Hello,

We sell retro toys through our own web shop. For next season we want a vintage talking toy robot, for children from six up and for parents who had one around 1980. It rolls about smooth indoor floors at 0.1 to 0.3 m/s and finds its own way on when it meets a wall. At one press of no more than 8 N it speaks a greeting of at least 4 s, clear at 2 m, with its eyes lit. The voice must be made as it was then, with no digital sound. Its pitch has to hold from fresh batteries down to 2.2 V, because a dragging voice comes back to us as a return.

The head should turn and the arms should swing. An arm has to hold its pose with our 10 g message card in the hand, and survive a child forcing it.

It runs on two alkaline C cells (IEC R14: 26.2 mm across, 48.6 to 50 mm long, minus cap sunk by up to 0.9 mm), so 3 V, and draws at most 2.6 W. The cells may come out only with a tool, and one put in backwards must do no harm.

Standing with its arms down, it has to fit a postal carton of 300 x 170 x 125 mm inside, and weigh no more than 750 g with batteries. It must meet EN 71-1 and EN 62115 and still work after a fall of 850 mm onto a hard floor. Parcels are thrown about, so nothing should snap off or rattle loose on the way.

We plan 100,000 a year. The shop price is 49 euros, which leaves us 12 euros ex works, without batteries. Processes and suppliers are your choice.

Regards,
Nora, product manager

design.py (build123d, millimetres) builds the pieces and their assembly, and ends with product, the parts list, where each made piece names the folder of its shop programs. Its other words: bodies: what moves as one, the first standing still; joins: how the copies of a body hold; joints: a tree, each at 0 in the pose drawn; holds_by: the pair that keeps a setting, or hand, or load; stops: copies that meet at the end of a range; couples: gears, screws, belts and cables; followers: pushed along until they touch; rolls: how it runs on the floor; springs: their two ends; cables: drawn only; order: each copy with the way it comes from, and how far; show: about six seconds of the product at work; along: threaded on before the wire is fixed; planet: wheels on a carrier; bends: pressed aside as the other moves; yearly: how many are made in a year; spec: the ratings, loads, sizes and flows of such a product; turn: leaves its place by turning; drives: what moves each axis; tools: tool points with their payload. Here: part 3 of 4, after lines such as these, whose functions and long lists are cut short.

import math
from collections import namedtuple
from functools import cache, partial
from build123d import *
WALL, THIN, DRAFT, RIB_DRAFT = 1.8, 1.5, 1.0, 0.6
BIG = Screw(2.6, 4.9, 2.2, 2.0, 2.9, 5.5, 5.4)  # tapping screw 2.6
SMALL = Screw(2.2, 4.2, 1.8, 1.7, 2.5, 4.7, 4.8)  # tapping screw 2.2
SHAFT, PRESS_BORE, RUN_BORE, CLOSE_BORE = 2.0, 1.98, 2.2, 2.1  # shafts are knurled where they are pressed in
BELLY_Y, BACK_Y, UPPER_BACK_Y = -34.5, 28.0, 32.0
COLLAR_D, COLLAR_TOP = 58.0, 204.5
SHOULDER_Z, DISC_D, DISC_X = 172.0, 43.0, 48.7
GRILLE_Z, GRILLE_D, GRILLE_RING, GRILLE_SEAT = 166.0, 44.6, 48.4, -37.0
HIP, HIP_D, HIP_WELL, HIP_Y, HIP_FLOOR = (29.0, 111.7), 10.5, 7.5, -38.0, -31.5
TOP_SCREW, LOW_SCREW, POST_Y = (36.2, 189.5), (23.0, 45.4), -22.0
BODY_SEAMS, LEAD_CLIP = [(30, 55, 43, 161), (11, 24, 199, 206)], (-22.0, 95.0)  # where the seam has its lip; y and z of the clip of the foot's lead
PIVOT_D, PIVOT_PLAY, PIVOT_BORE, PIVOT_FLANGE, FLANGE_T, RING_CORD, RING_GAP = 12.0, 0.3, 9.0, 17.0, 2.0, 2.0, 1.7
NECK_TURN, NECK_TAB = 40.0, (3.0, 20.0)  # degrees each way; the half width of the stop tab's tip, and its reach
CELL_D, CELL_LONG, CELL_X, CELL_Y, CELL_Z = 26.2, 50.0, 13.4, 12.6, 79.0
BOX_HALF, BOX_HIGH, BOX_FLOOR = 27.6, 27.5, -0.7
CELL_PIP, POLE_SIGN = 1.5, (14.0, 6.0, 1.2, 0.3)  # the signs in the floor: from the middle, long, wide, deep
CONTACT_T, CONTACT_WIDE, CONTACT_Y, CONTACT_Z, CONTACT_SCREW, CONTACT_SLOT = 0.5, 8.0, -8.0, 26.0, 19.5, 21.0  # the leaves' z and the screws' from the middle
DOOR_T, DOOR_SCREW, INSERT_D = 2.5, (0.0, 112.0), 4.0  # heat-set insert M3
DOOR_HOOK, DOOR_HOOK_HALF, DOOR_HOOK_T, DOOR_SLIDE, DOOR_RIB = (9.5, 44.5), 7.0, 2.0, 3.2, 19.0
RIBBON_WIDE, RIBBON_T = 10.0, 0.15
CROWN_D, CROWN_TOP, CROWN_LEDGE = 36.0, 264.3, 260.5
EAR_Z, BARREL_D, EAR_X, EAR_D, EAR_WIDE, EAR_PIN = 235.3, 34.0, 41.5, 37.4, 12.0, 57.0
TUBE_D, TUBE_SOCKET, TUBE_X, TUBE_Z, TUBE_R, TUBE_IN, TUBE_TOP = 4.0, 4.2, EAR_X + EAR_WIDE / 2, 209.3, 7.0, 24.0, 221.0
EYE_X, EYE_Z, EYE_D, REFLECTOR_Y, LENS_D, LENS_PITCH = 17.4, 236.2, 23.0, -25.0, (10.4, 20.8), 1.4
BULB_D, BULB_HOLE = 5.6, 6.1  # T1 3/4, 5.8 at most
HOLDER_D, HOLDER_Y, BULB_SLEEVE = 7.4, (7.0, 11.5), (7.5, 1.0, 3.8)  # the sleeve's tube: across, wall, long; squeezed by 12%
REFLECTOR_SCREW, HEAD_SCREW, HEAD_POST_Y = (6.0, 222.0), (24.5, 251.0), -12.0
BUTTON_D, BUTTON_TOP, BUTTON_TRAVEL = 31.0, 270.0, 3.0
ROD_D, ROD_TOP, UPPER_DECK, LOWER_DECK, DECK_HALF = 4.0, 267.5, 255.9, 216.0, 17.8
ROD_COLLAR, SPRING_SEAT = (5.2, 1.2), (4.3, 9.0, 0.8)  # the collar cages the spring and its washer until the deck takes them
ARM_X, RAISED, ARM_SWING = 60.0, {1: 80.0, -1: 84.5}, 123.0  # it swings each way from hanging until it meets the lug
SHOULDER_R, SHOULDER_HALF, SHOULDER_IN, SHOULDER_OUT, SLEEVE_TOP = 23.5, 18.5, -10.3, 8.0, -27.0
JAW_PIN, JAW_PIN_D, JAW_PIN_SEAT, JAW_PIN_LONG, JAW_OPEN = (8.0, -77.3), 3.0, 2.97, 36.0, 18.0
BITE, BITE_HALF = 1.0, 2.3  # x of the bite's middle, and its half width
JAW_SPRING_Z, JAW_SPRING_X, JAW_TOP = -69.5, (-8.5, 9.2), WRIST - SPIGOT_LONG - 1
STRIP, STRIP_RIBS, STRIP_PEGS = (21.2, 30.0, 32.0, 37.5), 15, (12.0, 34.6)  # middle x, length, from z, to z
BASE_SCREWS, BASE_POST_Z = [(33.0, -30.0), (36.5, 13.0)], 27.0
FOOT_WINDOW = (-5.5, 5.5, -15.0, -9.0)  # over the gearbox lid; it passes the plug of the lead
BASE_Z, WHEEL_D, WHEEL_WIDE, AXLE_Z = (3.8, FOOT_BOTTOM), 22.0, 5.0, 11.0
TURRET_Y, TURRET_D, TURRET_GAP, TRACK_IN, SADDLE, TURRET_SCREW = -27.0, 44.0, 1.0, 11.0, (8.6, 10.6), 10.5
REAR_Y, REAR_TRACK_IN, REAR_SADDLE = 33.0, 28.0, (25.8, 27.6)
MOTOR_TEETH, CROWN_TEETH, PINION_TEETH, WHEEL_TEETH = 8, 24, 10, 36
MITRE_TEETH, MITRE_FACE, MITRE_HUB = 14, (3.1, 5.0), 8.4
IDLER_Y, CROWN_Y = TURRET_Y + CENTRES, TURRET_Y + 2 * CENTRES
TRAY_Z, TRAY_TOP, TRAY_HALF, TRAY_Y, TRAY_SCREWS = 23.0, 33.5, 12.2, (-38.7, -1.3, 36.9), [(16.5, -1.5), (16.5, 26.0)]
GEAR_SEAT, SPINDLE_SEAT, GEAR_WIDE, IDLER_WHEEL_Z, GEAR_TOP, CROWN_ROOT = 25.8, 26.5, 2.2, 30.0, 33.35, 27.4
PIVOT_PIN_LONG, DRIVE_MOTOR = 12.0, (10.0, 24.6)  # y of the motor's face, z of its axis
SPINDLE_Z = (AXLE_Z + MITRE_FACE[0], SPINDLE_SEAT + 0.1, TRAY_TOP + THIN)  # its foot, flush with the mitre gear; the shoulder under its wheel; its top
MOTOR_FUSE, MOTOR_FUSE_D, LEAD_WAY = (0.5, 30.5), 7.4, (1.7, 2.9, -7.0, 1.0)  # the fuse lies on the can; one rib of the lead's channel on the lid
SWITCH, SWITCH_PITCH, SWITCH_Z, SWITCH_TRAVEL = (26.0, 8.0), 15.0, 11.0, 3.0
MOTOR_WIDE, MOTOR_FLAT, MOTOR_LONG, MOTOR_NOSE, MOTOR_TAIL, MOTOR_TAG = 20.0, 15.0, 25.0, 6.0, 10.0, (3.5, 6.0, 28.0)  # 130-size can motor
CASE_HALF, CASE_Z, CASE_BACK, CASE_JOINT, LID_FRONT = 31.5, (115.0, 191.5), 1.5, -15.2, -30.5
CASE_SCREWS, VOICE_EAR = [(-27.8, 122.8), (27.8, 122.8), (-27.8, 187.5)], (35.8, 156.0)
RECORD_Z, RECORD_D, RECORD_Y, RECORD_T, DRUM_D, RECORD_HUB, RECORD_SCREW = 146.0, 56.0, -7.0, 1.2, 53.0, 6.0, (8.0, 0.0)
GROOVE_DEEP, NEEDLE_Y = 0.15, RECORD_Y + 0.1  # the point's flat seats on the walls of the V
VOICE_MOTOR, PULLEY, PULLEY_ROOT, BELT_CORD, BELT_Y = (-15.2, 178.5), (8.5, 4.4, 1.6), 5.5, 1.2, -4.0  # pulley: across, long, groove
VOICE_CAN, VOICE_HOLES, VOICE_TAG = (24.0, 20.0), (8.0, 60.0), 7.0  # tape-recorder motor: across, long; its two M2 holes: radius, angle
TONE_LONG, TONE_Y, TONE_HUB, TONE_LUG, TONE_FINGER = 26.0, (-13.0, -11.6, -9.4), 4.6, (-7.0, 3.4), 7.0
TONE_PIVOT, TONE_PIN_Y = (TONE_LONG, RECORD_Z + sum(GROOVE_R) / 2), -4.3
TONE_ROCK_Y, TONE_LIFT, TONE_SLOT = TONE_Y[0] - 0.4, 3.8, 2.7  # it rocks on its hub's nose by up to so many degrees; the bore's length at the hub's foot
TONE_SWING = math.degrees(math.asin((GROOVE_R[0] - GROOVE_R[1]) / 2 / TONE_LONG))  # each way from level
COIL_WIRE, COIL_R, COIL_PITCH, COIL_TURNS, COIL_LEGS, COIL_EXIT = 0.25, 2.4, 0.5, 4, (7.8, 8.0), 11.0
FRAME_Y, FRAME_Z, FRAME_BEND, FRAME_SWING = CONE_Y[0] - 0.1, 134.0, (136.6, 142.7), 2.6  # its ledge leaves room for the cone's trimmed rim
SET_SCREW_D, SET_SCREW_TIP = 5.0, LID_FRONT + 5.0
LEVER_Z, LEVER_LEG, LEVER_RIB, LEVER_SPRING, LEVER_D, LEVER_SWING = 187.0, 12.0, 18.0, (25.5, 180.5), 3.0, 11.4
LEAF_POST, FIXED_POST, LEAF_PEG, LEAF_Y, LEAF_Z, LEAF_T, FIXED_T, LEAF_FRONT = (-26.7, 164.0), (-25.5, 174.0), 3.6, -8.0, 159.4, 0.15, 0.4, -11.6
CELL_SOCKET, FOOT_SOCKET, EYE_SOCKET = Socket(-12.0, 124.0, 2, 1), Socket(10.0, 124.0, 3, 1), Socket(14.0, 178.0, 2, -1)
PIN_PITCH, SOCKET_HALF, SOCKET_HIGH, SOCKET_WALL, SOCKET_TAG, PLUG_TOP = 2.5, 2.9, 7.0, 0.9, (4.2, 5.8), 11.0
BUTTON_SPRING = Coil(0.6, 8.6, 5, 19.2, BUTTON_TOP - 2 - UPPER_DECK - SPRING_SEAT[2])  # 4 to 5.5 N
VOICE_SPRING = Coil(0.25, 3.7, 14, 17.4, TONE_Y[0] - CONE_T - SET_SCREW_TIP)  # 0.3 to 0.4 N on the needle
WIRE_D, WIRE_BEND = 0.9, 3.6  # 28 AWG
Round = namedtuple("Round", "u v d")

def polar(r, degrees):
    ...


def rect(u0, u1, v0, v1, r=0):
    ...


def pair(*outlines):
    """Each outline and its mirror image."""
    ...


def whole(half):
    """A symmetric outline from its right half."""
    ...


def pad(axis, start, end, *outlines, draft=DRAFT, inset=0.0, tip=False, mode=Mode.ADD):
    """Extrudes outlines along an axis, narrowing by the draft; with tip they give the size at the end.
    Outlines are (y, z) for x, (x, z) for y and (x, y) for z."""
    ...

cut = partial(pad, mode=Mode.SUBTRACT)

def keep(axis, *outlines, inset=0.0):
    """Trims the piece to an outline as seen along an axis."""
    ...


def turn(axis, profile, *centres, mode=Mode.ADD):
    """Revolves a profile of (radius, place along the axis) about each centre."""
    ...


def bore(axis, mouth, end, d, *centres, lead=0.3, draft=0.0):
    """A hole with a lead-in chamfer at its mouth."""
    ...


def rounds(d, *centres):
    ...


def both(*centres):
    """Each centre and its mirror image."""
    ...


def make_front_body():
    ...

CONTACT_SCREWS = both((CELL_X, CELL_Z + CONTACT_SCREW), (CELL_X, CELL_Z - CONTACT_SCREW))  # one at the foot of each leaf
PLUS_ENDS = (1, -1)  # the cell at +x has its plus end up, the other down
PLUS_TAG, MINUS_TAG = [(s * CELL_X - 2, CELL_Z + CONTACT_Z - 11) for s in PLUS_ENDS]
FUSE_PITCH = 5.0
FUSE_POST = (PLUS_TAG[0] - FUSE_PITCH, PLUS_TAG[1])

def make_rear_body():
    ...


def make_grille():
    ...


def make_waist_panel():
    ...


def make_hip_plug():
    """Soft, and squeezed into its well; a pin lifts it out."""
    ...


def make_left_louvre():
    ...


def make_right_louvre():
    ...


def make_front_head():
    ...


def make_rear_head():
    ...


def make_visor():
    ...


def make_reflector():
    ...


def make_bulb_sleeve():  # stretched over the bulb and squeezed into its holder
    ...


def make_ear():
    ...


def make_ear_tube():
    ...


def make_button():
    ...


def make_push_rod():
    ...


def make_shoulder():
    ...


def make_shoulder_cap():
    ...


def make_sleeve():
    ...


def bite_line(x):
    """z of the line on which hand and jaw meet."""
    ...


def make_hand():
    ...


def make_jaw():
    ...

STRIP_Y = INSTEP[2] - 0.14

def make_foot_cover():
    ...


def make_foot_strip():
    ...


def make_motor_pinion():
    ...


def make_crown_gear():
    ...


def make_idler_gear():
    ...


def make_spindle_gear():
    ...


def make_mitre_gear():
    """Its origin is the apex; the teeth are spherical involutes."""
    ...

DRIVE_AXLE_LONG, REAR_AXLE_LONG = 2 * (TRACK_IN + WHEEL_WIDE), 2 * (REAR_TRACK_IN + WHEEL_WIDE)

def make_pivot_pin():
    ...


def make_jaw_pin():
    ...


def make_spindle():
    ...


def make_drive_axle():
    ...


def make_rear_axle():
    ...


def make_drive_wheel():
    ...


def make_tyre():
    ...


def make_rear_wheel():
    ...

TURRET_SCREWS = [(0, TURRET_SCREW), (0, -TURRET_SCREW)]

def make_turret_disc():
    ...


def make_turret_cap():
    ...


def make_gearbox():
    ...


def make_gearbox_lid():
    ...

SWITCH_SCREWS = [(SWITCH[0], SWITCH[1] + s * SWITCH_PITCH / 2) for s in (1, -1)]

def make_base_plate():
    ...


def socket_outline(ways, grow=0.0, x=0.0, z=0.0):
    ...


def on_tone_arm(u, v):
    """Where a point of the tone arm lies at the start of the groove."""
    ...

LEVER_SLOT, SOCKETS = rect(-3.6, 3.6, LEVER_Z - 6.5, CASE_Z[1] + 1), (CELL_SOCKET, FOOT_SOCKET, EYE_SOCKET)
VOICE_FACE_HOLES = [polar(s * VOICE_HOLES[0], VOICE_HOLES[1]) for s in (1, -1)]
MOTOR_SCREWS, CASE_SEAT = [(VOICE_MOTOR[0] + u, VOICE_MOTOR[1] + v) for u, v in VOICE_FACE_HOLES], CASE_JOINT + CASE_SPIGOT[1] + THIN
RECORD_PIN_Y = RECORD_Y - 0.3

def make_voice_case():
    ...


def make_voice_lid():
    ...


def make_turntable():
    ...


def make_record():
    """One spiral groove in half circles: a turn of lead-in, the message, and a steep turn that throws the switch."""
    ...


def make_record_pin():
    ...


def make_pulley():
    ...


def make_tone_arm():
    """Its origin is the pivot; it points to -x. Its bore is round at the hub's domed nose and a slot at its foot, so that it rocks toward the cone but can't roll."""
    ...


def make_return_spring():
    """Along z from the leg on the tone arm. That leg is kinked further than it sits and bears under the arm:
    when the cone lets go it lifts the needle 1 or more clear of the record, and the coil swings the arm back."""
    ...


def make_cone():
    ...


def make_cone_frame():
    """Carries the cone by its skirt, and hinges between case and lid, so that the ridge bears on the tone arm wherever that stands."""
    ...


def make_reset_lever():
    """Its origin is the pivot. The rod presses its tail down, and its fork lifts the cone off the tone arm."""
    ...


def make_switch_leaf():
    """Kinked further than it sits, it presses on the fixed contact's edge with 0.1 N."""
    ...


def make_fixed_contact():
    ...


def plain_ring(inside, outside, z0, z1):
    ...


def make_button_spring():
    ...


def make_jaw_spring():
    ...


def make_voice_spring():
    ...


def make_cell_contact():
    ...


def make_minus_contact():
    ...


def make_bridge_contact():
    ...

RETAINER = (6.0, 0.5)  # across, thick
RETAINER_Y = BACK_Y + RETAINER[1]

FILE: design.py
def make_battery_door():
    """The cells bear on two cross ribs near its ends. In polycarbonate it bows 6 under 480 N, which takes up a fall of 850 on the back."""
    (x, z), inside, t, reach = DOOR_HOOK, BACK_Y - WALL - 0.25, DOOR_HOOK_T, DOOR_SLIDE - 0.3
    with BuildPart() as p:
        pad("y", BACK_Y, BACK_Y + DOOR_T, rect(-BOX_HALF - 2.5, BOX_HALF + 2.5, z + 0.1, DOOR_SCREW[1] + 7, 3), draft=2)
        pad("y", BACK_Y, CELL_Y + CELL_D / 2 + 0.1, *[rect(0.3 - BOX_HALF, BOX_HALF - 0.3, CELL_Z + v - 0.7, CELL_Z + v + 0.7) for v in (-DOOR_RIB, DOOR_RIB)])
        for s in (1, -1):  # hooks
            pad("x", s * (x - DOOR_HOOK_HALF), s * (x + DOOR_HOOK_HALF), [(BACK_Y + 0.1, z + 0.1), (inside, z + 0.1), (inside, z + 0.6 - reach), (inside - 0.4, z - reach), (inside - t, z - reach),
                                                                        (inside - t, z + t), (BACK_Y + 0.1, z + t + 0.1)], draft=0)
        # A washer in this pocket keeps the screw in the door; as it is undone, it tips the door open on its hooks.
        bore("y", BACK_Y, RETAINER_Y, RETAINER[0] + 0.4, DOOR_SCREW, lead=0.2, draft=DRAFT)
        cut("y", BACK_Y, BACK_Y + DOOR_T + 1, Round(*DOOR_SCREW, 3.2), draft=0)
    return p.part


# ---------------------------------------------------------------- bought parts
def tapping_screw(screw, long):
    r, head = screw.d / 2, screw.head / 2
    with BuildPart() as p:
        turn("z", [(0, -long), (r / 5, -long), (r, 0.8 * screw.d - long), (r, 0), (head, 0), (head, screw.high * 0.58), (head * 0.67, screw.high), (0, screw.high)])
        cut("z", screw.high, screw.high * 0.4, rect(-r, r, -0.25, 0.25), rect(-0.25, 0.25, -r, r), draft=0)
    return p.part


def make_pressure_screw():
    with BuildPart() as p:
        turn("z", [(0, -5), (1.9, -5), (SET_SCREW_D / 2, -4.4), (SET_SCREW_D / 2, 0), (0, 0)])
        with BuildSketch():
            RegularPolygon(1.25, 6, major_radius=False)
        extrude(amount=-1.95, mode=Mode.SUBTRACT)
    return p.part


def pan_screw(d, long, head, high):
    """ISO 7045."""
    r = d / 2
    with BuildPart() as p:
        turn("z", [(0, -long), (0.77 * r, -long), (r, 0.12 * d - long), (r, 0), (head / 2, 0), (head / 2, 0.45 * high), (0.285 * head, high), (0, high)])
        cut("z", high, 0.42 * high, rect(-r, r, -d / 10, d / 10), rect(-d / 10, d / 10, -r, r), draft=0)
    return p.part


def make_door_screw():
    return pan_screw(3, 6, 5.6, 2.4)


def make_motor_screw():
    return pan_screw(2, 4, 4, 1.6)


def make_door_retainer():
    """Its teeth grip the screw's thread."""
    return plain_ring(2.95, RETAINER[0], 0, RETAINER[1])


def make_pull_ribbon():
    """Cemented to the floor between the cells, it runs round one of them and lifts it out."""
    r = CELL_Y - BOX_FLOOR
    with BuildPart() as p:
        for inset, mode in ((0, Mode.ADD), (RIBBON_T, Mode.SUBTRACT)):
            pad("z", -RIBBON_WIDE / 2, RIBBON_WIDE / 2, [(-30, -r), (r, -r, r - 0.01), (r, r, r - 0.01), (-30, r)], inset=inset, draft=0, mode=mode)
        keep("z", rect(-CELL_X - 6, 20, -20, 20))
    return p.part


def make_door_insert():
    return plain_ring(3, INSERT_D, -4, 0)


def make_spring_seat():
    return plain_ring(*SPRING_SEAT[:2], 0, SPRING_SEAT[2])


def make_thrust_washer():
    return plain_ring(5.3, 10, 0, 1)


def make_friction_ring():
    with BuildPart() as p:
        Torus((PIVOT_D + RING_CORD) / 2, RING_CORD / 2)
    return p.part


def make_drive_motor():
    x, y, long = MOTOR_TAG
    with BuildPart() as p:
        pad("z", 0, -MOTOR_LONG, Round(0, 0, MOTOR_WIDE), draft=0)
        keep("z", rect(-20, 20, -MOTOR_FLAT / 2, MOTOR_FLAT / 2))
        pad("z", 0, 1.6, Round(0, 0, MOTOR_NOSE), draft=0)
        pad("z", -MOTOR_LONG, -MOTOR_LONG - 2, Round(0, 0, MOTOR_TAIL), draft=0)
        pad("z", -MOTOR_LONG, -long, *pair(rect(x - 0.9, x + 0.9, y - 0.2, y + 0.2)), draft=0)
        cut("z", 2, -MOTOR_LONG - 1, Round(0, 0, SHAFT + 0.06), draft=0)
        cut("z", -3, -20, Round(0, 0, 13), draft=0)
    return p.part


def make_drive_rotor():
    with BuildPart() as p:
        pad("z", 0.2 - MOTOR_LONG - 1, 9.5, Round(0, 0, SHAFT), draft=0)
        pad("z", -3.2, -19.8, Round(0, 0, 12.4), draft=0)
    return p.part


def make_voice_motor():
    """Along y from its face. Centrifugal contacts on the rotor hold its speed."""
    d, long = VOICE_CAN
    with BuildPart() as p:
        turn("y", [(0, -1.5), (MOTOR_NOSE / 2, -1.5), (MOTOR_NOSE / 2, 0), (d / 2, 0, 0.8), (d / 2, long), (0, long)])
        pad("y", long, long + 3, *pair(rect(VOICE_TAG - 0.2, VOICE_TAG + 0.2, -0.9, 0.9)), draft=0)
        cut("y", -2, long - 1, Round(0, 0, SHAFT + 0.06), draft=0)
        cut("y", 4.5, long - 2.5, Round(0, 0, 16), draft=0)
        cut("y", 0, 3.5, *rounds(2, *VOICE_FACE_HOLES), draft=0)
    return p.part


def make_voice_rotor():
    with BuildPart() as p:
        pad("y", -8.5, VOICE_CAN[1] - 1.2, Round(0, 0, SHAFT), draft=0)
        pad("y", 4.7, VOICE_CAN[1] - 2.7, Round(0, 0, 15.4), draft=0)
    return p.part


def pins(ways):
    return [(k - (ways - 1) / 2) * PIN_PITCH for k in range(ways)]


def plug_section(ways):
    """With a key on the side away from the tags."""
    x, z = (ways + 1) * PIN_PITCH / 2 - SOCKET_WALL, SOCKET_HALF - SOCKET_WALL
    return whole([(0.6, -z - 0.5), (0.6, -z), (x, -z), (x, z)])


def socket(ways):
    y, reach = SOCKET_TAG
    with BuildPart() as p:
        pad("y", 0, SOCKET_HIGH, socket_outline(ways), draft=0)
        cut("y", SOCKET_HIGH, THIN, plug_section(ways), draft=0)
        pad("z", SOCKET_HALF, reach, *[rect(x - 0.5, x + 0.5, y - 0.2, y + 0.2) for x in pins(ways)], draft=0)
    return p.part


def plug(ways):
    with BuildPart() as p:
        pad("y", THIN + 0.6, PLUG_TOP, plug_section(ways), draft=0, inset=-0.02)  # tight in its socket
        pad("y", THIN + 0.6, THIN, socket_outline(ways, -SOCKET_WALL), draft=30)
    return p.part


def make_slide_switch():
    with BuildPart() as p:
        pad("z", 0, 0.5, rect(-2.9, 2.9, -9.8, 9.8), draft=0)
        pad("z", 0, 5.5, rect(-2.9, 2.9, -5.2, 5.2), draft=0)
        pad("z", 5.5, 8.5, *[rect(-0.8, 0.8, y - 0.2, y + 0.2) for y in (-3, 0, 3)], draft=0)
        cut("z", -1, 1, *rounds(2.4, (0, SWITCH_PITCH / 2), (0, -SWITCH_PITCH / 2)), rect(-1.6, 1.6, -3, 3), draft=0)
        cut("z", 0.5, 3.1, rect(-2.3, 2.3, -4.6, 4.6), draft=0)
    return p.part


def make_switch_knob():
    with BuildPart() as p:
        pad("z", 0.55, 3.05, rect(-2.25, 2.25, -3.1, 3.1), draft=0)
        pad("z", 1, -8, rect(-1.5, 1.5, -1.5, 1.5), draft=0)
    return p.part


def make_cell():
    """IEC R14."""
    with BuildPart() as p:
        turn("z", [(0, -CELL_LONG / 2), (CELL_D / 2, -CELL_LONG / 2, 1), (CELL_D / 2, CELL_LONG / 2 - CELL_PIP, 1), (3.5, CELL_LONG / 2 - CELL_PIP), (3.5, CELL_LONG / 2, 0.4), (0, CELL_LONG / 2)])
    return p.part


def make_bulb():
    with BuildPart() as p:
        turn("y", [(0, 0), (BULB_D / 2, 0, 0.6), (BULB_D / 2, -13, 2.7), (0, -13)])
        pad("y", -0.5, 4, *rounds(0.5, (0, 1.2), (0, -1.2)), draft=0)
    return p.part


def make_needle():
    with BuildPart() as p:
        turn("y", [(0, 0), (0.04, 0), (0.5, -1.6), (0.5, -4.8), (0, -4.8)])
    return p.part


def make_belt():
    pulley = (VOICE_MOTOR[0], VOICE_MOTOR[1] - RECORD_Z)
    away, toward = math.hypot(*pulley), math.degrees(math.atan2(pulley[1], pulley[0]))
    spread = math.degrees(math.acos((DRUM_D - PULLEY_ROOT) / 2 / away))
    with BuildPart() as p:
        for grow, mode in ((BELT_CORD, Mode.ADD), (0, Mode.SUBTRACT)):
            big, small = DRUM_D / 2 + grow, PULLEY_ROOT / 2 + grow
            on_drum = [polar(big, toward + a) for a in (spread, 180, -spread)]
            on_pulley = [Vector(pulley) + Vector(polar(small, toward + a)) for a in (-spread, 0, spread)]
            with BuildSketch(Plane.XZ):
                with BuildLine():
                    ThreePointArc(*on_drum)
                    Line(on_drum[2], on_pulley[0])
                    ThreePointArc(*on_pulley)
                    Line(on_pulley[2], on_drum[0])
                make_face()
            extrude(amount=BELT_CORD / 2, both=True, mode=mode)
    return p.part


def make_motor_fuse():
    """Its origin is on the motor's can; one lead is bent down onto the motor's tag."""
    end, tag = DRIVE_MOTOR[0] + MOTOR_TAG[2] - MOTOR_FUSE[1] - 0.6, MOTOR_TAG[1] + 0.2 - MOTOR_FLAT / 2
    with BuildPart() as p:
        pad("z", 0, 2.4, Round(0, 0, MOTOR_FUSE_D), draft=0)
        pad("y", 2, end + 0.4, *pair(Round(FUSE_PITCH / 2, 1.2, 0.5)), draft=0)
        pad("z", 1.55, tag, Round(FUSE_PITCH / 2, end, 0.6), draft=0)
    return p.part


def make_fuse():
    """Its origin is the tip of the lead that is soldered into the plus contact."""
    with BuildPart() as p:
        pad("z", -1.2, 1.2, Round(-FUSE_PITCH / 2, -11, 7), draft=0)
        pad("y", 0, -10, Round(0, 0, 0.8), Round(-FUSE_PITCH, 0, 0.8), draft=0)
    return p.part


# ---------------------------------------------------------------- places
X, Y, Z = (1, 0, 0), (0, 1, 0), (0, 0, 1)
NX, NY, NZ = (-1, 0, 0), (0, -1, 0), (0, 0, -1)
SIDES = {1: "left", -1: "right"}


def along(at, way, across=None):
    """Puts a piece's origin at a point with its z along a way."""
    return Plane(at, x_dir=across, z_dir=way).location


def screws_y(y, way, centres):
    """Places of screws whose heads bear at y and whose shanks point along way."""
    return [along((x, y, z), (0, -way, 0)) for x, z in centres]


def screws_z(z, way, centres):
    return [along((x, y, z), (0, 0, -way)) for x, y in centres]


def arm(side):
    return Pos(side * ARM_X, 0, SHOULDER_Z) * Rot(-RAISED[side], 0, 0) * Rot(0, 0, 0 if side > 0 else 180)


def arm_point(side, x, y, z):
    return list((arm(side) * Pos(x, y, z)).position)


def arm_way(side, x, y, z):
    return [b - a for a, b in zip(arm_point(side, 0, 0, 0), arm_point(side, x, y, z))]


TURRET = Pos(0, TURRET_Y, 0)
DRIVE_MOTOR_AT = along((0, *DRIVE_MOTOR), NY, X)
VOICE_MOTOR_AT = Pos(VOICE_MOTOR[0], CASE_BACK, VOICE_MOTOR[1])
TONE_ARM_AT = Pos(TONE_PIVOT[0], 0, TONE_PIVOT[1]) * Rot(0, TONE_SWING, 0)
COIL_START = polar(1, 90 - TONE_SWING)
COIL_AT = along((TONE_PIVOT[0], TONE_Y[2] + 0.4, TONE_PIVOT[1]), Y, (COIL_START[0], 0, COIL_START[1]))
NEEDLE = on_tone_arm(-TONE_LONG, 0)
BULB_Y, SPRING_Z = REFLECTOR_Y + HOLDER_Y[1], UPPER_DECK + SPRING_SEAT[2]
SOCKET_AT = {s: Pos(s.x, CASE_BACK, s.z) * Rot(0, 90 - 90 * s.up, 0) for s in SOCKETS}

if __name__ == "__main__":
    shoulder, shoulder_cap, sleeve, hand, jaw, jaw_spring = make_shoulder(), make_shoulder_cap(), make_sleeve(), make_hand(), make_jaw(), make_jaw_spring()
    ear, ear_tube, bulb, hip_plug, foot_strip, friction_ring = make_ear(), make_ear_tube(), make_bulb(), make_hip_plug(), make_foot_strip(), make_friction_ring()
    mitre_gear, drive_wheel, tyre, rear_wheel = make_mitre_gear(), make_drive_wheel(), make_tyre(), make_rear_wheel()
    voice_spring, cell, motor_screw, small_socket, small_plug = make_voice_spring(), make_cell(), make_motor_screw(), socket(2), plug(2)
    shell_screw, small_screw, bulb_sleeve = tapping_screw(BIG, 8), tapping_screw(SMALL, 6), make_bulb_sleeve()
    foot_screw, gearbox_screw, jaw_pin, pivot_pin = tapping_screw(BIG, 12), tapping_screw(SMALL, 9.5), make_jaw_pin(), make_pivot_pin()
    ring_in = WALL + RING_GAP / 2
    assembly = Compound(children=[
        Location() * make_front_body(),  # Front body-1
        Location() * make_rear_body(),  # Rear body-1
        Pos(0, GRILLE_SEAT, GRILLE_Z) * make_grille(),  # Grille-1
        Pos(0, BELLY_Y, 0) * make_waist_panel(),  # Waist panel-1
        Location() * make_left_louvre(),  # Left louvre-1
        Location() * make_right_louvre(),  # Right louvre-1
        *[Pos(x, HIP_FLOOR - 5.1, z) * hip_plug for x, z in both(HIP)],  # Hip plug
        Location() * make_front_head(),  # Front head-1
        Location() * make_rear_head(),  # Rear head-1
        Location() * make_visor(),  # Visor-1
        Pos(0, REFLECTOR_Y, EYE_Z) * make_reflector(),  # Reflector-1
        *[Pos(s * EYE_X, BULB_Y, EYE_Z) * bulb for s in SIDES],  # Bulb
        *[Pos(s * EYE_X, REFLECTOR_Y, EYE_Z) * bulb_sleeve for s in SIDES],  # Bulb sleeve
        *[Rot(0, 0, a) * Pos(EAR_X, 0, EAR_Z) * ear for a in (0, 180)],  # Ear
        *[Rot(0, 0, a) * Pos(TUBE_X, 0, TUBE_Z) * ear_tube for a in (0, 180)],  # Ear tube
        Pos(0, 0, BUTTON_TOP) * make_button(),  # Button-1
        Pos(0, 0, ROD_TOP) * make_push_rod(),  # Push rod-1

        Pos(0, 0, SPRING_Z) * make_button_spring(),  # Button spring-1
        Pos(0, 0, UPPER_DECK) * make_spring_seat(),  # Spring seat-1
        *[arm(s) * shoulder for s in SIDES],  # Shoulder
        *[arm(s) * Pos(SHOULDER_OUT, 0, 0) * shoulder_cap for s in SIDES],  # Shoulder cap
        *[arm(s) * Pos(0, 0, SLEEVE_TOP) * sleeve for s in SIDES],  # Sleeve
        *[arm(s) * hand for s in SIDES],  # Hand
        *[arm(s) * jaw for s in SIDES],  # Jaw
        *[arm(s) * along((JAW_PIN[0], JAW_PIN_LONG / 2, JAW_PIN[1]), NY) * jaw_pin for s in SIDES],  # Jaw pin
        *[arm(s) * along((JAW_SPRING_X[0], 0, JAW_SPRING_Z), X) * jaw_spring for s in SIDES],  # Jaw spring
        *[along((s * (DISC_X - ring_in), 0, SHOULDER_Z), X) * friction_ring for s in SIDES],  # Friction ring
        Pos(0, 0, COLLAR_TOP - ring_in) * friction_ring,  # Friction ring-3
        Location() * make_foot_cover(),  # Foot cover-1
        *[Pos(s * STRIP[0], STRIP_Y, 0) * foot_strip for s in SIDES],  # Foot strip
        Location() * make_base_plate(),  # Base plate-1
        Location() * make_gearbox(),  # Gearbox-1
        Location() * make_gearbox_lid(),  # Gearbox lid-1
        *[Pos(0, y, TRAY_Z) * pivot_pin for y in (IDLER_Y, CROWN_Y)],  # Pivot pin
        DRIVE_MOTOR_AT * make_drive_motor(),  # Drive motor-1
        DRIVE_MOTOR_AT * make_drive_rotor(),  # Drive rotor-1
        Pos(*MOTOR_FUSE, DRIVE_MOTOR[1] + MOTOR_FLAT / 2) * make_motor_fuse(),  # Motor fuse-1
        DRIVE_MOTOR_AT * Pos(0, 0, 4.7) * Rot(0, 0, 180 / MOTOR_TEETH) * make_motor_pinion(),  # Motor pinion-1
        Pos(0, CROWN_Y, 0) * make_crown_gear(),  # Crown gear-1
        Pos(0, IDLER_Y, 0) * make_idler_gear(),  # Idler gear-1
        TURRET * Pos(0, 0, SPINDLE_Z[1]) * make_spindle_gear(),  # Spindle gear-1
        TURRET * make_spindle(),  # Spindle-1
        TURRET * Pos(0, 0, AXLE_Z) * mitre_gear,  # Mitre gear-1
        TURRET * along((0, 0, AXLE_Z), X, Z) * Rot(0, 0, 180 / MITRE_TEETH) * mitre_gear,  # Mitre gear-2
        TURRET * make_turret_disc(),  # Turret disc-1
        TURRET * make_turret_cap(),  # Turret cap-1
        TURRET * Pos(0, 0, TRAY_Z - 1) * make_thrust_washer(),  # Thrust washer-1
        TURRET * along((0, 0, AXLE_Z), X) * make_drive_axle(),  # Drive axle-1
        *[TURRET * along((s * TRACK_IN, 0, AXLE_Z), (s, 0, 0)) * drive_wheel for s in SIDES],  # Drive wheel
        *[TURRET * along((s * TRACK_IN, 0, AXLE_Z), (s, 0, 0)) * tyre for s in SIDES],  # Tyre
        along((-REAR_AXLE_LONG / 2, REAR_Y, AXLE_Z), X) * make_rear_axle(),  # Rear axle-1
        *[along((s * REAR_TRACK_IN, REAR_Y, AXLE_Z), (s, 0, 0)) * rear_wheel for s in SIDES],  # Rear wheel
        Pos(*SWITCH, SWITCH_Z) * make_slide_switch(),  # Slide switch-1
        Pos(SWITCH[0], SWITCH[1] + SWITCH_TRAVEL / 2, SWITCH_Z) * make_switch_knob(),  # Switch knob-1
        Location() * make_voice_case(),  # Voice case-1
        Location() * make_voice_lid(),  # Voice lid-1
        VOICE_MOTOR_AT * make_voice_motor(),  # Voice motor-1
        VOICE_MOTOR_AT * make_voice_rotor(),  # Voice rotor-1
        *[place * motor_screw for place in screws_y(CASE_BACK - THIN, 1, MOTOR_SCREWS)],  # Motor screw
        Pos(0, 0, RECORD_Z) * make_turntable(),  # Turntable-1
        Pos(0, RECORD_Y, RECORD_Z) * Rot(0, 180, 0) * make_record(),  # Record-1
        along((0, RECORD_PIN_Y, RECORD_Z), NY) * make_record_pin(),  # Record pin-1
        along((VOICE_MOTOR[0], BELT_Y, VOICE_MOTOR[1]), NY) * make_pulley(),  # Pulley-1
        Pos(0, BELT_Y, RECORD_Z) * make_belt(),  # Belt-1
        along((TONE_PIVOT[0], TONE_PIN_Y, TONE_PIVOT[1]), NY) * pivot_pin,  # Pivot pin-3
        TONE_ARM_AT * make_tone_arm(),  # Tone arm-1
        Pos(NEEDLE[0], NEEDLE_Y, NEEDLE[1]) * make_needle(),  # Needle-1
        COIL_AT * make_return_spring(),  # Return spring-1
        Pos(0, 0, GRILLE_Z) * make_cone(),  # Cone-1
        Location() * make_cone_frame(),  # Cone frame-1
        Pos(0, CASE_JOINT, LEVER_Z) * make_reset_lever(),  # Reset lever-1
        along((0, SET_SCREW_TIP, GRILLE_Z), Y) * voice_spring,  # Voice spring-1
        along((LEVER_SPRING[0], CASE_JOINT, LEVER_SPRING[1]), NY) * voice_spring,  # Voice spring-2
        along((0, LID_FRONT, GRILLE_Z), NY) * make_pressure_screw(),  # Pressure screw-1
        Location() * make_switch_leaf(),  # Switch leaf-1
        Location() * make_fixed_contact(),  # Fixed contact-1
        *[SOCKET_AT[s] * small_socket for s in (CELL_SOCKET, EYE_SOCKET)],  # Two-way socket
        *[SOCKET_AT[s] * small_plug for s in (CELL_SOCKET, EYE_SOCKET)],  # Two-way plug
        SOCKET_AT[FOOT_SOCKET] * socket(3),  # Three-way socket-1
        SOCKET_AT[FOOT_SOCKET] * plug(3),  # Three-way plug-1
        *[Pos(s * CELL_X, CELL_Y, CELL_Z + s * (CONTACT_Z - CELL_LONG / 2)) * Rot(0, 90 - 90 * s, 0) * cell for s in PLUS_ENDS],  # Cell
        Pos(CELL_X, 0, CELL_Z + CONTACT_Z) * make_cell_contact(),  # Cell contact-1
        Pos(-CELL_X, 0, CELL_Z + CONTACT_Z) * make_minus_contact(),  # Minus contact-1
        Pos(0, 0, CELL_Z - CONTACT_Z) * Rot(0, 180, 0) * make_bridge_contact(),  # Bridge contact-1
        Pos(PLUS_TAG[0], CONTACT_Y + 2.5, PLUS_TAG[1]) * make_fuse(),  # Fuse-1
        Pos(CELL_X, CELL_Y, CELL_Z) * make_pull_ribbon(),  # Pull ribbon-1
        Location() * make_battery_door(),  # Battery door-1
        along((DOOR_SCREW[0], BACK_Y, DOOR_SCREW[1]), Y) * make_door_insert(),  # Door insert-1
        along((DOOR_SCREW[0], BACK_Y, DOOR_SCREW[1]), Y) * make_door_retainer(),  # Door retainer-1
        along((DOOR_SCREW[0], BACK_Y + DOOR_T, DOOR_SCREW[1]), Y) * make_door_screw(),  # Door screw-1
        *[place * shell_screw for place in screws_y(POST_Y + WALL, -1, both(TOP_SCREW)) + screws_y(HIP_FLOOR, 1, both(HIP))],  # Shell screw
        *[place * shell_screw for place in screws_y(HEAD_POST_Y + WALL, -1, both(HEAD_SCREW)) + screws_z(BASE_POST_Z - WALL, 1, both(*BASE_SCREWS))],  # Shell screw
        *[place * foot_screw for place in screws_y(POST_Y + WALL, -1, both(LOW_SCREW))],  # Foot screw
        *[place * gearbox_screw for place in screws_z(TRAY_TOP + THIN, -1, both(*TRAY_SCREWS))],  # Gearbox screw
        *[TURRET * place * small_screw for place in screws_z(AXLE_Z - THIN, 1, TURRET_SCREWS)],  # Small screw
        *[place * small_screw for place in screws_y(REFLECTOR_Y + THIN, -1, both(REFLECTOR_SCREW)) + screws_y(CASE_SEAT, -1, CASE_SCREWS)],  # Small screw
        *[place * small_screw for place in screws_y(LID_FRONT + THIN, -1, both(VOICE_EAR))],  # Small screw
        *[place * small_screw for place in screws_y(LEAF_Y - LEAF_T, 1, [LEAF_POST]) + screws_y(LEAF_Y - FIXED_T, 1, [FIXED_POST])],  # Small screw
        *[Pos(0, 0, RECORD_Z) * place * small_screw for place in screws_y(RECORD_Y, 1, both(RECORD_SCREW))],  # Small screw
        *[place * small_screw for place in screws_y(CONTACT_Y - CONTACT_T, 1, CONTACT_SCREWS) + screws_z(SWITCH_Z + 0.5, -1, SWITCH_SCREWS)],  # Small screw
    ])


# ---------------------------------------------------------------- product
def made(material, finish, **more):
    return {"material": material, "finish": finish, **more}


def copies(name, *numbers):
    return [f"{name}-{n}" for n in numbers]


def put(names, way=None, travel=0, **more):
    return {"put": [names] if isinstance(names, str) else names, **({"from": list(way), "travel": travel} if way else {}), **more}


def group(name, *steps):
    return {"group": name, "steps": list(steps)}


def hinge(name, on, at, axis, **more):
    return {"name": name, "type": "hinge", "on": on, "moves": more.pop("moves", name), "at": list(at), "axis": list(axis), **more}


def slide(name, on, at, axis, travel, **more):
    return {"name": name, "type": "slide", "on": on, "moves": name, "at": list(at), "axis": list(axis), "range": [0, travel], **more}


def wire(colour, *corners):
    """A wire in straight runs, with its corners rounded; above the collar it lies in the head."""
    spots, through = [Vector(c) for c in corners], []
    for k, (a, b) in enumerate(zip(spots, spots[1:])):
        way, long = (b - a).normalized(), (b - a).length
        start, end = WIRE_BEND * (k > 0), long - WIRE_BEND * (k < len(spots) - 2)
        marks = [start, end] if end - start > 1 else [0 if k == 0 else long if end == long else long / 2]
        through += [["head" if spot.Z > COLLAR_TOP else "frame", list(spot), list(way)] for spot in (a + way * mark for mark in marks)]
    return {"d": WIRE_D, "finish": f"{colour} plastic", "through": through}


def arm_steps(side, n):
    out, down = arm_way(side, 1, 0, 0), arm_way(side, 0, 0, -1)
    return group(f"{SIDES[side]} arm", put(f"Shoulder-{n}"), put(f"Sleeve-{n}", out, 22), put(f"Shoulder cap-{n}", out, 8), put(f"Hand-{n}", down, 8), put(f"Jaw spring-{n}", out, 25),
                 put(f"Jaw-{n}", out, 25), put(f"Jaw pin-{n}", arm_way(side, 0, 1, 0), 40), put(f"Friction ring-{n}", arm_way(side, -1, 0, 0), 6))


def in_groove(turns, r):
    """Record and tone arm with the needle in the groove at radius r, so many turns after it set down."""
    return {"turntable": 360 * turns, "tone arm.turn": TONE_SWING - math.degrees(math.asin((RECORD_Z + r - TONE_PIVOT[1]) / TONE_LONG))}


def moved(spot, x=0.0, y=0.0, z=0.0):
    return spot[0] + x, spot[1] + y, spot[2] + z


def tags(socket):
    return [(socket.x + x, CASE_BACK + SOCKET_TAG[0], socket.z + socket.up * SOCKET_TAG[1]) for x in pins(socket.ways)]


def from_plug(socket, k):
    """The first run of the wire that leaves a plug's pin."""
    x = socket.x + pins(socket.ways)[k]
    return [(x, CASE_BACK + PLUG_TOP + y, socket.z) for y in (0, 5)]


def foot_lead(k):
    """From the plug under the voice unit, down through the clip and the foot's window, into the channel on the gearbox lid."""
    start, (y, z), off = from_plug(FOOT_SOCKET, k), LEAD_CLIP, 1 - k
    x, window = start[1][0], sum(FOOT_WINDOW[2:]) / 2
    return [*start, (x, start[1][1], OVER_BOX), (x, y - off, OVER_BOX), (0, y - off, z + 8), (0, y - off, 60), (off, window, 47), (off, window, OVER_LID)]


def cell_lead(k, tag):
    """From the plug in a loop that lets the rear shell stand 60 off, and over the battery box to a tag."""
    start, x = from_plug(CELL_SOCKET, k), -6.5 + k
    return [*start, (*start[1][:2], 152), (x, 22, 152), (x, 22, OVER_BOX), (x, -13, OVER_BOX), (x, -13, tag[2] + 8), (tag[0], -13, tag[2]), tag]


def drive_lead(side, end):
    """From the drive motor's tail round the gearbox."""
    y, z = DRIVE_MOTOR[0] + MOTOR_TAG[2] + 4, end[2]
    return [end, (end[0], y, z), (side * 22.5, y, z), (side * 22.5, 20, z)]


def neck_lead(side, lead):
    """From behind the voice unit up the neck, beside the push rod, to a bulb's lead."""
    x = side * (PIVOT_BORE + ROD_D) / 4
    return [(x, 10, 195), (x, 0, 195), (x, 0, 211), (side * EYE_X, -3, 218), moved(lead, y=6.5), lead]


FUSE_OUT, MINUS_OUT = (FUSE_POST[0] - 0.4, CONTACT_Y - 1.5, FUSE_POST[1]), (MINUS_TAG[0], CONTACT_Y - CONTACT_T, MINUS_TAG[1])
SWITCH_IN, SWITCH_OUT = [(SWITCH[0], SWITCH[1] + y, SWITCH_Z + 8.5) for y in (-3, 0)]
DRIVE_PLUS = (MOTOR_FUSE[0] - FUSE_PITCH / 2, DRIVE_MOTOR[0] + MOTOR_TAG[2] - 0.2, DRIVE_MOTOR[1] + MOTOR_FLAT / 2 + 1.2)  # the free lead of the motor's fuse
DRIVE_MINUS = (-MOTOR_TAG[0], DRIVE_MOTOR[0] + MOTOR_TAG[2], DRIVE_MOTOR[1] + MOTOR_TAG[1])
VOICE_PLUS, VOICE_MINUS = [(VOICE_MOTOR[0] + s * (VOICE_TAG + 0.2), CASE_BACK + VOICE_CAN[1] + 2, VOICE_MOTOR[1]) for s in (-1, 1)]
EYE_PLUS, EYE_MINUS = [(s * EYE_X, BULB_Y + 4, EYE_Z + s * 1.2) for s in SIDES]
FIXED_IN, LEAF_OUT = (FIXED_POST[0] + 6, LEAF_Y - FIXED_T, FIXED_POST[1] - 1.5), (LEAF_POST[0] + 4.8, LEAF_Y - LEAF_T, LEAF_POST[1] + 4)
(CELLS_MINUS, CELLS_PLUS), (FOOT_PLUS, FOOT_SWITCHED, FOOT_MINUS), (EYES_MINUS, EYES_PLUS) = map(tags, SOCKETS)
NOTCH_Y, OVER_BOX, OVER_LID = LEAF_Y - 4.6, CASE_Z[0] - 3.5, TRAY_TOP + THIN + 1
WIRES = [
    # rear shell
    wire("black", *cell_lead(0, MINUS_OUT)),
    wire("red", *cell_lead(1, FUSE_OUT)[:-2], moved(FUSE_OUT, x=-6), FUSE_OUT),
    # foot
    wire("red", *foot_lead(0), (1, SWITCH_IN[1], OVER_LID), (*SWITCH_IN[:2], OVER_LID), SWITCH_IN),
    wire("orange", *foot_lead(1), (0, SWITCH_OUT[1], OVER_LID), (*SWITCH_OUT[:2], OVER_LID), SWITCH_OUT),
    wire("black", *foot_lead(2), (-1, 11, OVER_LID), (-22.5, 11, OVER_LID), *drive_lead(-1, DRIVE_MINUS)[::-1]),
    wire("orange", *drive_lead(1, DRIVE_PLUS), (SWITCH[0] - 5, SWITCH[1], 26), moved(SWITCH_OUT, x=-0.8, z=-0.5)),
    # voice unit
    wire("red", CELLS_PLUS, moved(CELLS_PLUS, z=4.5), moved(FOOT_PLUS, z=4.5), FOOT_PLUS),
    wire("black", CELLS_MINUS, moved(CELLS_MINUS, z=7.5), moved(FOOT_MINUS, z=7.5), FOOT_MINUS),
    wire("orange", FOOT_SWITCHED, moved(FOOT_SWITCHED, y=3, z=5), moved(FOOT_SWITCHED, y=3, z=28), (-38, 8, 162), (-38, NOTCH_Y, 170.3), (FIXED_IN[0], NOTCH_Y, FIXED_IN[2]), FIXED_IN),
    wire("yellow", LEAF_OUT, (LEAF_OUT[0], NOTCH_Y, LEAF_OUT[2]), (-35.5, NOTCH_Y, LEAF_OUT[2]), (-35.5, VOICE_PLUS[1], VOICE_PLUS[2]), VOICE_PLUS),
    wire("black", moved(CELLS_MINUS, x=-0.5, z=-0.5), moved(CELLS_MINUS, x=-6, z=5), (-19, 12, 158), (VOICE_MINUS[0], VOICE_MINUS[1] + 1, 163), moved(VOICE_MINUS, z=-0.9)),
    wire("yellow", moved(VOICE_PLUS, y=0.8, z=0.9), moved(VOICE_PLUS, y=2, z=7), (EYES_PLUS[0] + 8, 24, 186), (EYES_PLUS[0] + 8, EYES_PLUS[1], 164), moved(EYES_PLUS, z=-8), EYES_PLUS),
    wire("blue", VOICE_MINUS, moved(VOICE_MINUS, x=9), (2, EYES_MINUS[1], 164), moved(EYES_MINUS, z=-8), EYES_MINUS),
    # head
    wire("yellow", *from_plug(EYE_SOCKET, 1), moved(from_plug(EYE_SOCKET, 1)[1], z=17), *neck_lead(1, EYE_PLUS)),
    wire("blue", *from_plug(EYE_SOCKET, 0), moved(from_plug(EYE_SOCKET, 0)[1], y=2, z=17), *neck_lead(-1, EYE_MINUS)),
    *[wire(colour, moved(lead, x=-s * 0.25, y=-1), (0, -7, lead[2] + s), (-lead[0] + s * 0.25, lead[1] - 1, lead[2])) for colour, s, lead in (("yellow", 1, EYE_PLUS), ("blue", -1, EYE_MINUS))],
]

WHITE, BLUE, RED, BLACK, NATURAL = "#f4f3ee plastic", "#10245c plastic", "translucent #9c0f18 plastic", "#1c1c1e plastic", "#e9e4d2 plastic"
DRIVE_NAME, VOICE_NAME = "130 DC motor 3 V 1.2 W, knurled shaft", "tape-recorder DC motor 24 x 20 with centrifugal governor, 2000 rpm, 3 V 0.75 W"
SWITCH_NAME = "slide switch SPDT 1 A, holes 15 apart"
PIECES = {
    **{name: made("ABS", WHITE) for name in ("Front body", "Rear body", "Grille", "Front head", "Rear head", "Shoulder", "Shoulder cap", "Hand", "Jaw", "Foot cover", "Push rod")},
    **{name: made("ABS", BLUE) for name in ("Waist panel", "Left louvre", "Right louvre", "Sleeve")},
    "Battery door": made("PC", WHITE),
    **{name: made("PC", RED) for name in ("Visor", "Foot strip")},
    **{name: made("ABS", "chrome") for name in ("Ear", "Reflector")},
    "Ear tube": made("cold-heading steel C10C", "chrome"),
    "Button": made("ABS", "#f08a14 plastic"),
    "Hip plug": made("TPE", WHITE),
    "Bulb sleeve": made("silicone", "white rubber"),
    **{name: made("ABS", BLACK) for name in ("Base plate", "Drive wheel", "Rear wheel", "Cone frame")},
    **{name: made("PA6", BLACK) for name in ("Turret disc", "Turret cap")},
    **{name: made("PA6", NATURAL) for name in ("Motor pinion", "Idler gear")},
    **{name: made("acetal (POM)", NATURAL) for name in ("Gearbox", "Gearbox lid", "Turntable", "Crown gear", "Spindle gear", "Mitre gear", "Tone arm", "Reset lever")},
    **{name: made("cold-heading steel C10C", "nickel") for name in ("Spindle", "Drive axle", "Rear axle", "Record pin", "Pivot pin", "Jaw pin")},
    "Tyre": made("rubber NR", "black rubber"),
    **{name: made("ABS", "#a81820 plastic") for name in ("Voice case", "Voice lid")},
    "Record": made("acetal (POM)", BLACK),
    "Cone": made("PS", NATURAL),
    "Pulley": made("brass C360", "brass"),
    **{name: made("spring steel", "spring steel") for name in ("Button spring", "Jaw spring", "Voice spring")},
    "Return spring": made("spring steel", "spring steel", flexible=True),
    "Switch leaf": made("phosphor bronze", "silver", flexible=True),
    "Fixed contact": made("brass C260", "silver"),
    **{name: made("phosphor bronze", "nickel", flexible=True) for name in ("Cell contact", "Minus contact", "Bridge contact")},
}

product = {
    "name": "TR 2",
    "yearly": 100000,
    "pieces": {
        **{name: {"folder": name.lower().replace(" ", "_"), **piece} for name, piece in PIECES.items()},
        "Shell screw": {"bought": "TAPPING 2.6x8"},
        "Foot screw": {"bought": "TAPPING 2.6x12"},
        "Gearbox screw": {"bought": "TAPPING 2.2x9.5"},
        "Small screw": {"bought": "TAPPING 2.2x6"},
        "Motor screw": {"bought": "ISO7045 M2x4"},
        "Door screw": {"bought": "ISO7045 M3x6"},
        "Door retainer": {"bought": "polyamide retaining washer for M3 screws, 6 x 0.5", "finish": NATURAL, "material": "PA6", "grams": 0.01},
        "Door insert": {"bought": "INSERT M3x4"},
        "Pressure screw": {"bought": "ISO4026 M5x5"},  # set on the bench and locked with lacquer
        "Spring seat": {"bought": "ISO7089 M4"},
        "Thrust washer": {"bought": "ISO7089 M5"},
        "Friction ring": {"bought": "ORING 12x2"},
        "Drive motor": {"bought": DRIVE_NAME, "finish": "zinc steel", "material": "steel", "grams": 12},
        "Drive rotor": {"bought": DRIVE_NAME, "finish": "copper", "material": "steel", "grams": 5},
        "Voice motor": {"bought": VOICE_NAME, "finish": "zinc steel", "material": "steel", "grams": 18,
                        "threads": [{"male": False, "d": 2, "pitch": 0.4, "from": [u, 0, v], "to": [u, 3.5, v]} for u, v in VOICE_FACE_HOLES]},
        "Voice rotor": {"bought": VOICE_NAME, "finish": "copper", "material": "steel", "grams": 8},
        "Slide switch": {"bought": SWITCH_NAME, "finish": "zinc steel", "material": "steel", "grams": 0.8},
        "Switch knob": {"bought": SWITCH_NAME, "finish": BLACK, "material": "acetal (POM)", "grams": 0.2},
        "Cell": {"bought": "alkaline C cell LR14 1.5 V", "finish": "zinc steel", "material": "steel", "grams": 67},
        "Bulb": {"bought": "wire-ended bulb T1 3/4, 3 V 0.3 W", "finish": "clear", "material": "glass", "grams": 0.3},
        "Needle": {"bought": "hardened steel phonograph needle 1 x 4.8", "finish": "steel", "material": "steel", "grams": 0.03},
        "Belt": {"bought": "square rubber drive belt 1.2 x 1.2, 165 long", "finish": "black rubber", "material": "rubber", "grams": 0.3},  # stretched 9% on its wheels
        **{f"{name}-way {part}": {"bought": f"keyed {ways}-way {what}, pitch 2.5, 3 A", "finish": NATURAL, "material": "PA6", "grams": 0.15 * ways}
           for name, ways in (("Two", 2), ("Three", 3)) for part, what in (("socket", "socket with solder tags"), ("plug", "crimp plug"))},
        "Pull ribbon": {"bought": "polyester ribbon 10 wide, 80 long", "finish": "red fabric", "material": "fabric", "grams": 0.1},
        "Motor fuse": {"bought": "resettable PTC fuse 0.4 A, 0.6 ohm", "finish": "#d8a828 plastic", "material": "copper", "grams": 0.3},
        "Fuse": {"bought": "resettable PTC fuse 1.1 A", "finish": "#d8a828 plastic", "material": "copper", "grams": 0.3},
    },
    "bodies": {
        "frame": ["Front body-1"],
        "head": ["Front head-1", "Rear head-1", "Visor-1", "Reflector-1", "Button spring-1", "Spring seat-1", "Friction ring-3", *copies("Bulb", 1, 2), *copies("Bulb sleeve", 1, 2), *copies("Ear", 1, 2),
                 *copies("Ear tube", 1, 2), *copies("Shell screw", 5, 6), *copies("Small screw", 3, 4)],
        "button": ["Button-1", "Push rod-1"],
        **{f"{name} arm": [f"{piece}-{n}" for piece in ("Shoulder", "Shoulder cap", "Sleeve", "Hand", "Jaw pin", "Jaw spring", "Friction ring")] for n, name in enumerate(SIDES.values(), 1)},
        "left jaw": ["Jaw-1"],
        "right jaw": ["Jaw-2"],
        "turret": ["Turret disc-1", "Turret cap-1", "Thrust washer-1", *copies("Small screw", 1, 2)],
        "drive axle": ["Drive axle-1", "Mitre gear-2", *copies("Drive wheel", 1, 2), *copies("Tyre", 1, 2)],
        "spindle": ["Spindle-1", "Mitre gear-1", "Spindle gear-1"],
        "idler": ["Idler gear-1"],
        "crown": ["Crown gear-1"],
        "drive rotor": ["Drive rotor-1", "Motor pinion-1"],
        "rear axle": ["Rear axle-1", *copies("Rear wheel", 1, 2)],
        "switch": ["Switch knob-1"],
        "turntable": ["Turntable-1", "Record-1", *copies("Small screw", 12, 13)],
        "voice rotor": ["Voice rotor-1", "Pulley-1"],
        "tone arm": ["Tone arm-1", "Needle-1"],
        "cone": ["Cone-1", "Cone frame-1", "Voice spring-1"],
        "reset lever": ["Reset lever-1"],
    },
    # Glue is solvent cement where no other is named, and hot melt on the sockets.
    "joins": [
        *[[name, "Front body-1", "glue"] for name in ("Grille-1", "Waist panel-1", "Left louvre-1", "Right louvre-1")],
        *[[f"Hip plug-{n}", "Front body-1", "press"] for n in (1, 2)],
        ["Visor-1", "Front head-1", "glue"],
        ["Push rod-1", "Button-1", "glue"],
        ["Cone-1", "Cone frame-1", "glue"],
        *[join for n in (1, 2) for join in (
            [f"Bulb sleeve-{n}", f"Bulb-{n}", "press"], [f"Bulb sleeve-{n}", "Reflector-1", "press"],
            [f"Shoulder cap-{n}", f"Shoulder-{n}", "glue"], [f"Hand-{n}", f"Sleeve-{n}", "glue"], [f"Sleeve-{n}", f"Shoulder-{n}", "glue"], [f"Jaw pin-{n}", f"Hand-{n}", "press"],
            [f"Ear tube-{n}", f"Ear-{n}", "glue"],  # epoxy
            [f"Foot strip-{n}", "Foot cover-1", "glue"], [f"Pivot pin-{n}", "Gearbox-1", "press"],
            [f"Drive wheel-{n}", "Drive axle-1", "press"], [f"Tyre-{n}", f"Drive wheel-{n}", "press"], [f"Rear wheel-{n}", "Rear axle-1", "press"])],
        ["Mitre gear-1", "Spindle-1", "press"], ["Spindle gear-1", "Spindle-1", "press"], ["Mitre gear-2", "Drive axle-1", "press"],
        ["Motor pinion-1", "Drive rotor-1", "press"], ["Tone arm-1", "Needle-1", "overmould"],
        ["Pulley-1", "Voice rotor-1", "glue"],  # retaining compound
        *[[name, "Voice case-1", "press"] for name in ("Record pin-1", "Pivot pin-3")],
        ["Voice spring-2", "Voice lid-1", "press"], ["Door retainer-1", "Door screw-1", "press"], ["Pull ribbon-1", "Rear body-1", "glue"],
        *[join for name, n in (("Two-way", 1), ("Two-way", 2), ("Three-way", 1)) for join in ([f"{name} socket-{n}", "Voice case-1", "glue"], [f"{name} plug-{n}", f"{name} socket-{n}", "press"])],
        ["Fuse-1", "Cell contact-1", "solder"], ["Motor fuse-1", "Drive motor-1", "solder"],
    ],
    "joints": [
        *[hinge(f"{name} shoulder", "frame", (s * DISC_X, 0, SHOULDER_Z), NX, moves=f"{name} arm", range=[-ARM_SWING - RAISED[s], ARM_SWING - RAISED[s]], holds_by=[f"Friction ring-{n}", "Front body-1"]) for n, (s, name) in enumerate(SIDES.items(), 1)],
        *[hinge(f"{name} jaw", f"{name} arm", arm_point(s, JAW_PIN[0], 0, JAW_PIN[1]), arm_way(s, 0, -1, 0), range=[0, JAW_OPEN]) for s, name in SIDES.items()],
        hinge("neck", "frame", (0, 0, COLLAR_TOP), Z, moves="head", range=[-NECK_TURN, NECK_TURN], holds_by=["Friction ring-3", "Front body-1"]),
        slide("button", "head", (0, 0, CROWN_TOP), NZ, BUTTON_TRAVEL),
        # A differential: while the wheels roll, the turret stands still on the turning spindle; when they are held, it goes round with it.
        hinge("spindle", "frame", (0, TURRET_Y, TRAY_Z), Z),
        hinge("turret", "spindle", (0, TURRET_Y, TRAY_Z), Z),
        hinge("drive axle", "turret", (0, TURRET_Y, AXLE_Z), X),
        hinge("idler", "frame", (0, IDLER_Y, IDLER_WHEEL_Z), Z),
        hinge("crown", "frame", (0, CROWN_Y, IDLER_WHEEL_Z), Z),
        hinge("drive rotor", "frame", (0, *DRIVE_MOTOR), Y),
        hinge("rear axle", "frame", (0, REAR_Y, AXLE_Z), X),
        slide("switch", "frame", (*SWITCH, SWITCH_Z), NY, SWITCH_TRAVEL),
        hinge("turntable", "frame", (0, BELT_Y, RECORD_Z), NY),
        hinge("voice rotor", "frame", (VOICE_MOTOR[0], BELT_Y, VOICE_MOTOR[1]), NY),
        # It turns as the groove leads it in against its return spring. It tilts with the groove's waves, and out of the groove when the cone lifts; its lean is play.
        {"name": "tone arm", "type": "ball", "on": "frame", "moves": "tone arm", "at": [TONE_PIVOT[0], TONE_ROCK_Y, TONE_PIVOT[1]], "axis": list(NY),
         "range": {"tilt": [0, TONE_LIFT], "lean": [-1, 1], "turn": [0, 2 * TONE_SWING]}, "holds_by": "load"},
        hinge("reset lever", "frame", (0, CASE_JOINT, LEVER_Z), NX, range=[0, LEVER_SWING]),
        hinge("cone", "frame", (0, CASE_JOINT, FRAME_Z), X, range=[0, FRAME_SWING]),
    ],
    "stops": [
        *[stop for n, name in enumerate(SIDES.values(), 1) for stop in ({"joint": f"{name} jaw", "at": at, "between": [f"Jaw-{n}", f"Hand-{n}"]} for at in (0, JAW_OPEN))],
        *[{"joint": f"{name} shoulder", "at": way * ARM_SWING - RAISED[s], "between": [f"Shoulder-{n}", shell]} for n, (s, name) in enumerate(SIDES.items(), 1) for way, shell in ((1, "Front body-1"), (-1, "Rear body-1"))],
        *[{"joint": "neck", "at": at, "between": ["Rear head-1", "Rear body-1"]} for at in (-NECK_TURN, NECK_TURN)],
        {"joint": "button", "at": 0, "between": ["Button-1", "Front head-1"]},
        {"joint": "button", "at": BUTTON_TRAVEL, "between": ["Button-1", "Front head-1"]},
        *[{"joint": "tone arm.turn", "at": at, "between": ["Tone arm-1", "Voice case-1"]} for at in (0, 2 * TONE_SWING)],
        *[{"joint": "switch", "at": at, "between": ["Switch knob-1", "Slide switch-1"]} for at in (0, SWITCH_TRAVEL)],
    ],
    "couples": [
        {"follows": "turret", "drive": "drive axle", "ratio": 1, "between": ["Mitre gear-1", "Mitre gear-2"], "planet": True},
        {"follows": "idler", "drive": "spindle", "ratio": -WHEEL_TEETH / PINION_TEETH, "between": ["Idler gear-1", "Spindle gear-1"]},
        {"follows": "crown", "drive": "idler", "ratio": -WHEEL_TEETH / PINION_TEETH, "between": ["Crown gear-1", "Idler gear-1"]},
        {"follows": "drive rotor", "drive": "crown", "ratio": -CROWN_TEETH / MOTOR_TEETH, "between": ["Motor pinion-1", "Crown gear-1"]},
        {"follows": "voice rotor", "drive": "turntable", "between": ["Pulley-1", "Turntable-1"], "belt": "Belt-1"},
    ],
    "followers": [  # the cone comes to rest on the tone arm, and that with its needle in the groove
        {"joint": "reset lever", "between": ["Reset lever-1", "Push rod-1"], "toward": -1},
        {"joint": "cone", "between": ["Cone-1", "Reset lever-1"], "toward": -1},
        {"joint": "tone arm.tilt", "between": ["Tone arm-1", "Cone-1"], "toward": 1},
    ],
    "bends": [["Switch leaf-1", "Tone arm-1"]],
    "springs": [
        {"copy": "Button spring-1", "from": ["head", [0, 0, SPRING_Z]], "to": ["button", [0, 0, SPRING_Z + BUTTON_SPRING.fitted]]},
        *[{"copy": f"Jaw spring-{n}", "from": [f"{name} arm", arm_point(s, JAW_SPRING_X[0], 0, JAW_SPRING_Z)], "to": [f"{name} jaw", arm_point(s, JAW_SPRING_X[1], 0, JAW_SPRING_Z)]} for n, (s, name) in enumerate(SIDES.items(), 1)],
        {"copy": "Voice spring-1", "from": ["frame", [0, SET_SCREW_TIP, GRILLE_Z]], "to": ["cone", [0, SET_SCREW_TIP + VOICE_SPRING.fitted, GRILLE_Z]]},
        {"copy": "Voice spring-2", "from": ["frame", [LEVER_SPRING[0], CASE_JOINT - VOICE_SPRING.fitted, LEVER_SPRING[1]]], "to": ["reset lever", [LEVER_SPRING[0], CASE_JOINT, LEVER_SPRING[1]]]},
        {"copy": "Return spring-1", "from": ["frame", [CASE_HALF - 1.7, RECORD_Y + 0.3, TONE_PIVOT[1] - 7.4]], "to": ["tone arm", list((TONE_ARM_AT * Pos(-COIL_LEGS[0], TONE_Y[2] + 0.1, COIL_R)).position)]},
    ],
    "rolls": {"along": [0, -1, 0], "wheels": [["drive axle", "Tyre-1"], ["rear axle", "Rear wheel-1"]], "driven_by": "drive axle"},
    # Drive motor: 2.9 mN m/A, 2.9 ohm, 0.12 A idle. Behind its fuse it gives 0.8 mN m at 5200 rpm and stalls at 2.1; the gears pass 60% of it.
    # Voice motor: 4.5 mN m/A, 3.5 ohm, 0.05 A idle. Its governor holds 2000 rpm at 0.9 mN m (0.25 A) from 3.2 V down to 1.9 V, so the pitch stays
    # for the cells' life and while the robot rolls. The belt, 8.1 to 1, needs 0.24 N of pull for that and passes 0.37 N when it has relaxed.
    "drives": [
        {"joint": "spindle", "by": ["Drive motor-1", "Drive rotor-1"], "rated": 0.018, "peak": 0.049, "speed": 800},
        {"joint": "turntable", "by": ["Voice motor-1", "Voice rotor-1"], "rated": 0.0065, "peak": 0.009, "speed": 1480},
    ],
    "tools": [{"on": f"Hand-{n}", "at": arm_point(s, BITE, 0, bite_line(BITE)), "payload_kg": 0.01} for n, s in enumerate(SIDES, 1)],
    # One rail: two C cells in series, 3 V, 0.85 A, through the 1.1 A fuse on the plus contact and then the slide switch, which cuts all three branches.
    # Drive, 0.2 A rolling, 0.4 A at its rated torque and 0.55 A for the second of a bump on a grippy floor: slide switch, motor fuse, drive motor, minus.
    # Voice, 0.25 A: slide switch, fixed contact, switch leaf, voice motor, minus. The tone arm opens the leaf.
    # Eyes, 0.2 A: both bulbs in parallel with the voice motor, through the neck.
    # Rear shell (plus, minus), foot (plus, switched plus, minus) and head (eyes) each have one lead, whose plug goes into the back of the voice unit.
    # Within each of these groups the wires are soldered to their tags and tacked with hot melt on the bench; that is no step of the order
    "cables": WIRES,
    "order": [
        group("left tyre", put("Drive wheel-1"), put("Tyre-1", NX, 6)),
        group("right tyre", put("Drive wheel-2"), put("Tyre-2", X, 6)),

        group("drive axle", put("Drive axle-1"), put("Mitre gear-2", X, 16), put("@left tyre", X, 7), put("@right tyre", NX, 7)),
